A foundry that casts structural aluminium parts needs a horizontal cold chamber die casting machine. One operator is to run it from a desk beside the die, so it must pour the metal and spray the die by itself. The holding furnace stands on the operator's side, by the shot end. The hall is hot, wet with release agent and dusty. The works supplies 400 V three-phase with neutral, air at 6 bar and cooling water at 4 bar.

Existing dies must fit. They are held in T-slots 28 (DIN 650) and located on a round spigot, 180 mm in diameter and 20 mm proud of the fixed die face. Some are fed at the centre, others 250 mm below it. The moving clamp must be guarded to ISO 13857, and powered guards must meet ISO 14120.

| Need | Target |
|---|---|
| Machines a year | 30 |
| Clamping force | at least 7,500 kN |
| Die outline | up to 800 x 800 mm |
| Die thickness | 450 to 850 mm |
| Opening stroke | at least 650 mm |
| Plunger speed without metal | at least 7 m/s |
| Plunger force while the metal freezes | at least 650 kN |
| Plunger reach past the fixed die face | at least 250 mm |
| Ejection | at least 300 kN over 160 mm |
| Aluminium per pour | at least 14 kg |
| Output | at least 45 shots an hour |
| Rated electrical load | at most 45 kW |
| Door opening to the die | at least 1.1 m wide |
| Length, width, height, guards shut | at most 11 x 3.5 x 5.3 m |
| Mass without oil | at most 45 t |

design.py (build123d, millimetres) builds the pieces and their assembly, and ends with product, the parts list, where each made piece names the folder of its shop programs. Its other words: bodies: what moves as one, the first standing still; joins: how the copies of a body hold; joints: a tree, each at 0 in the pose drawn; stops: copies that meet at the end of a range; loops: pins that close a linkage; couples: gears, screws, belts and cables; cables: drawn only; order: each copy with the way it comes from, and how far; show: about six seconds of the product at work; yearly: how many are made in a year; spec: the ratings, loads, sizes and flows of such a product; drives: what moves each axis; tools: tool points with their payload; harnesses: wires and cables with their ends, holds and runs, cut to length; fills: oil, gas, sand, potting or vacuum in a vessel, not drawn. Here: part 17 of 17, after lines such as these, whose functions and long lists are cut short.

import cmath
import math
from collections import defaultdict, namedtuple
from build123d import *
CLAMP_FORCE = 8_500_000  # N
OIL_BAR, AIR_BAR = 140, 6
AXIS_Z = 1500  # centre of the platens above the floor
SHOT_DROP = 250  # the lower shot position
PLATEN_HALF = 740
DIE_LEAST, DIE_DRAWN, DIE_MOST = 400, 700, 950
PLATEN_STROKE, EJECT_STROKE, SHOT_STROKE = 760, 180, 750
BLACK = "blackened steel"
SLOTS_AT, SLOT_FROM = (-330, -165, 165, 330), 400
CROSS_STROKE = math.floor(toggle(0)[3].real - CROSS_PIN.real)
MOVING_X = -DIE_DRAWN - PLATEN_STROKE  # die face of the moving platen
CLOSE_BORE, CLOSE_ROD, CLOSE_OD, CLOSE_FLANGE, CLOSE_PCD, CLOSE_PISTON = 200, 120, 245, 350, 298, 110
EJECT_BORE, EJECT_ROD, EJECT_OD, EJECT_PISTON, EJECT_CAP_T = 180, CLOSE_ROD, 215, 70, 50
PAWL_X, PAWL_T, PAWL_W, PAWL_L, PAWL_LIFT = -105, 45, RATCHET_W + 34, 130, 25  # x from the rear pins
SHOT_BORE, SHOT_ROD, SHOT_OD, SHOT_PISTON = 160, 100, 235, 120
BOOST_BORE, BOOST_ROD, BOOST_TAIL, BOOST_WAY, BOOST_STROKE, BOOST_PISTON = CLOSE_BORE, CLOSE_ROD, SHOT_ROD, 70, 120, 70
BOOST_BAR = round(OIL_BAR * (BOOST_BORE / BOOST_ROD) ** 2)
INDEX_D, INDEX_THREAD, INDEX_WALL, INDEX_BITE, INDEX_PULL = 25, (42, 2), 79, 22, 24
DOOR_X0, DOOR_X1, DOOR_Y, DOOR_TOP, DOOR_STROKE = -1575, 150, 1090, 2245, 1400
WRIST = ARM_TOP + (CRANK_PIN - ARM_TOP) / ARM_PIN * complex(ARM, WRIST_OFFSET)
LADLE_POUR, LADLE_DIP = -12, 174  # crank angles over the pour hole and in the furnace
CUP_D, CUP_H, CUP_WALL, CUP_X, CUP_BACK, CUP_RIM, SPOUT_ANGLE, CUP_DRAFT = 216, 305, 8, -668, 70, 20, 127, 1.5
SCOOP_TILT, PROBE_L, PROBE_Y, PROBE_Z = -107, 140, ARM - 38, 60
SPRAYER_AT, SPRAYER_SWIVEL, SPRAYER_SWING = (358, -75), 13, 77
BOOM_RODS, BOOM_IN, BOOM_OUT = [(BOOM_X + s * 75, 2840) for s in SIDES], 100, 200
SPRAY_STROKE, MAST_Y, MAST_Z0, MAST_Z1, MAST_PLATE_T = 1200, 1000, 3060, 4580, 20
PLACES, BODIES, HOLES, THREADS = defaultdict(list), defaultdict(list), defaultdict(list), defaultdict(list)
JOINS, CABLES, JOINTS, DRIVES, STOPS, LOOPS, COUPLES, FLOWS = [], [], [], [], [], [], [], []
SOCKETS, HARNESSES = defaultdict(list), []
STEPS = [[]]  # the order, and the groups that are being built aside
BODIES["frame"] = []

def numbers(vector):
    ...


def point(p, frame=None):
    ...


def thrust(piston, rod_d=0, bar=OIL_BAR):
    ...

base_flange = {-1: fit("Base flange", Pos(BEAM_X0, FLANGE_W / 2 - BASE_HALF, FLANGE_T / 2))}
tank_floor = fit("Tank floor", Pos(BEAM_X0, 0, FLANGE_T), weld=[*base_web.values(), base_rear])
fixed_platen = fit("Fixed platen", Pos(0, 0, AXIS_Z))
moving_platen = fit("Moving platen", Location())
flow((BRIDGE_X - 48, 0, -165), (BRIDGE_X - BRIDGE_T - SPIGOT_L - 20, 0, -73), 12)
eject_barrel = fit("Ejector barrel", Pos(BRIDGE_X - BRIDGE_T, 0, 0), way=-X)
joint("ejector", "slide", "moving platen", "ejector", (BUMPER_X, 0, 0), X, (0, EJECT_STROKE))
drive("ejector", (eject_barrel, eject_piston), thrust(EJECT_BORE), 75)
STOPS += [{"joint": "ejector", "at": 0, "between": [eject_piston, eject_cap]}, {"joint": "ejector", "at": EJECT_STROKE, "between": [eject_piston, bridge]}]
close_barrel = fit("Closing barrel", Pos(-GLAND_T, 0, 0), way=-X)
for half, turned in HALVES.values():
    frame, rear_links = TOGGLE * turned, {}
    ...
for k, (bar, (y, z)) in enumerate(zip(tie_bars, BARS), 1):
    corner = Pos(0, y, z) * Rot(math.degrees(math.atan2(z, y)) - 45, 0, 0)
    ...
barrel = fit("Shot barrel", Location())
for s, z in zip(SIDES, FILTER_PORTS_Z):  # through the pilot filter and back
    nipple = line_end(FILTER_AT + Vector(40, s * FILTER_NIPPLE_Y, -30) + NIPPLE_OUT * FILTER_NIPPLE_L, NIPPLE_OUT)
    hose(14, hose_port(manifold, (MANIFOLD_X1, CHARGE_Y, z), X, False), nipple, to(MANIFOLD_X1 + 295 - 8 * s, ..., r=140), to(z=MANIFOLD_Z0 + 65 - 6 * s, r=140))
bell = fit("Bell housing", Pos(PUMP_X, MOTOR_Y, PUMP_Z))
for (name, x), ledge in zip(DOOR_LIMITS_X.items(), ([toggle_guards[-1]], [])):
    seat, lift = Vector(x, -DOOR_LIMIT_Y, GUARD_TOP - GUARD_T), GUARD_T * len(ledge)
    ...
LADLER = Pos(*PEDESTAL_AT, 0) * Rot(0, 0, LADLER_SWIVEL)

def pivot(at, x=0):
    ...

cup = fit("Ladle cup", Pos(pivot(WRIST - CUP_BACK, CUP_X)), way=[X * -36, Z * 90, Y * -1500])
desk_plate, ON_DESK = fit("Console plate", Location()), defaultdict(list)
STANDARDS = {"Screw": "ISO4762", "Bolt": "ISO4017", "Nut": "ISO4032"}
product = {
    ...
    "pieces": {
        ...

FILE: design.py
        **{name: {"bought": f"{STANDARDS[kind]} {size}", "finish": BLACK} for name in PLACES for kind, _, size in [name.partition(" ")] if kind in STANDARDS and size[0] == "M"},
    },
    "bodies": dict(BODIES),
    "joins": JOINS,
    "joints": JOINTS,
    "stops": STOPS,
    "loops": LOOPS,
    "couples": COUPLES,
    "drives": DRIVES,
    # Supplies: 400 V 3-phase with neutral, 50 Hz, 75 A, 5 x 35 mm2 to isolator and 125 A breaker; 24 V dc, 20 A, from the cabinet's supply through fuse terminals; air at 6 bar; cooling water.
    # Pump motor, 37 kW, 39 A in each of six leads: star-delta contactors and overload relay, 7 x 16 mm2.
    # Ladler motor, 0.75 kW, 2 A, with brake: 4 x 1.5 + 2 x 1.5 screened, M23; its encoder 8 x 0.25 screened, M12. Tilt motor, 200 W, with brake and encoder: one servo cable, M23. An inverter each.
    # Sprayer actuator, 120 W, 400 V: 4 x 1.5, and oiler, 230 V: 3 x 1.5, M12 power, behind a C10 breaker. The sprayer's valves and switches: 12 x 0.75, M23; the ladler's: 8 x 0.25, M12.
    # Junction box: 24 V for inputs, valves and closing, 5 x 2.5; both channels of stops and guards, 8 x 0.5; the bus, Cat6; earth, 16 mm2. From its modules, each with an M12 plug:
    #   oil valves, 1.3 A a coil, 3 x 0.75; switches, 4 x 0.34; transducers, pressure sensors and outlet valve, 4 x 0.34 screened; interlocks, air station and terminal boxes, 8 x 0.25.
    # Console: 46 devices, single wires of 0.5 mm2. Cabinet: 0.75 mm2 for control, 1.5 for the 400 V branches, 4 for the 24 V supply.
    "harnesses": [harness.written() for harness in HARNESSES],
    "cables": CABLES,  # oil, water, lubricant and spray lines
    "order": STEPS[0],
    "fills": [{"in": tank_floor, "of": "mineral oil", "litres": 1500}],
    "tools": [{"on": moving_platen, "at": [MOVING_X + 175, 0, AXIS_Z], "payload_kg": 4000},  # the moving half of the die
              {"on": cup, "at": numbers(point(pivot(WRIST - CUP_BACK - 130j, CUP_X), LADLER)), "payload_kg": 16}],
    "show": [
        {"move": {"front door": DOOR_STROKE, "rear door": DOOR_STROKE, "safety pawl": PAWL_LIFT, "sprayer swivel": SPRAYER_SWING, "ladle": 90, "ladle tilt": -63}, "seconds": 0.8},
        {"move": {"sprayer lift": SPRAY_STROKE, "ladle": LADLE_DIP, "ladle tilt": SCOOP_TILT}, "seconds": 0.6},
        {"move": {"sprayer advance": BOOM_OUT}, "seconds": 0.3},
        {"move": {"sprayer lift": 0, "sprayer advance": 0, "ladle": 90, "ladle tilt": -63}, "seconds": 0.6},
        {"move": {"front door": 0, "rear door": 0, "safety pawl": 0, "ladle": 20, "ladle tilt": -22}, "seconds": 0.5},
        {"move": {"clamp": CROSS_STROKE, "ladle": LADLE_POUR, "ladle tilt": 10}, "seconds": 0.7},
        {"move": {"ladle tilt": 105}, "seconds": 0.4},
        {"move": {"shot": SHOT_STROKE, "ladle": 0, "ladle tilt": 0}, "seconds": 0.4},
        {"move": {"intensifier": BOOST_STROKE, "ladle": 20, "ladle tilt": -22}, "seconds": 0.2},
        {"move": {"clamp": 0, "intensifier": 0, "ladle": 90, "ladle tilt": -63}, "seconds": 0.6},
        {"move": {"front door": DOOR_STROKE, "safety pawl": PAWL_LIFT, "ejector": EJECT_STROKE, "shot": 0}, "seconds": 0.6},
        {"move": {"sleeve lock": INDEX_PULL, "shot lock": INDEX_PULL}, "seconds": 0.1},
        {"move": {"ejector": 0, "die height": DIE_DRAWN - DIE_LEAST, "shot height": SHOT_DROP, "sleeve height": SHOT_DROP}, "seconds": 0.8},
    ],
    "spec": {
        "size": [9200, None, None],
        "grams": 40_000_000,
        "volts": 400,
        "watts": 39_000,
        "mates": [[fixed_platen, "T-slot 28"], [moving_platen, "T-slot 28", [MOVING_X, SLOTS_AT[2], AXIS_Z + (SLOT_FROM + PLATEN_HALF) / 2], [1, 0, 0]],
                  [bell, "SAE C mount"], [desk_plate, "22 hole"]],
        # The toggle gives the clamping force in its last 3 mm, where the bars stretch: with pin friction the crosshead then needs 340 kN, a gain of 25.
        "work": [{"drive": "clamp", "by": "fluid", "out": "moving platen", "travel": PLATEN_STROKE, "newtons": CLAMP_FORCE, "rated": round(thrust(CLOSE_BORE))},
                 {"drive": "ejector", "by": "fluid", "out": "ejector", "travel": EJECT_STROKE, "newtons": 350_000, "rated": round(thrust(EJECT_BORE))},
                 {"drive": "shot", "by": "fluid", "out": "shot", "travel": SHOT_STROKE, "newtons": 750_000, "rated": round(thrust(SHOT_BORE, bar=BOOST_BAR))}],
        "flows": FLOWS,
        "loads": [{"in": close_barrel, "bar": OIL_BAR}, {"in": eject_barrel, "bar": OIL_BAR}, {"in": barrel, "bar": BOOST_BAR}],
    },
}
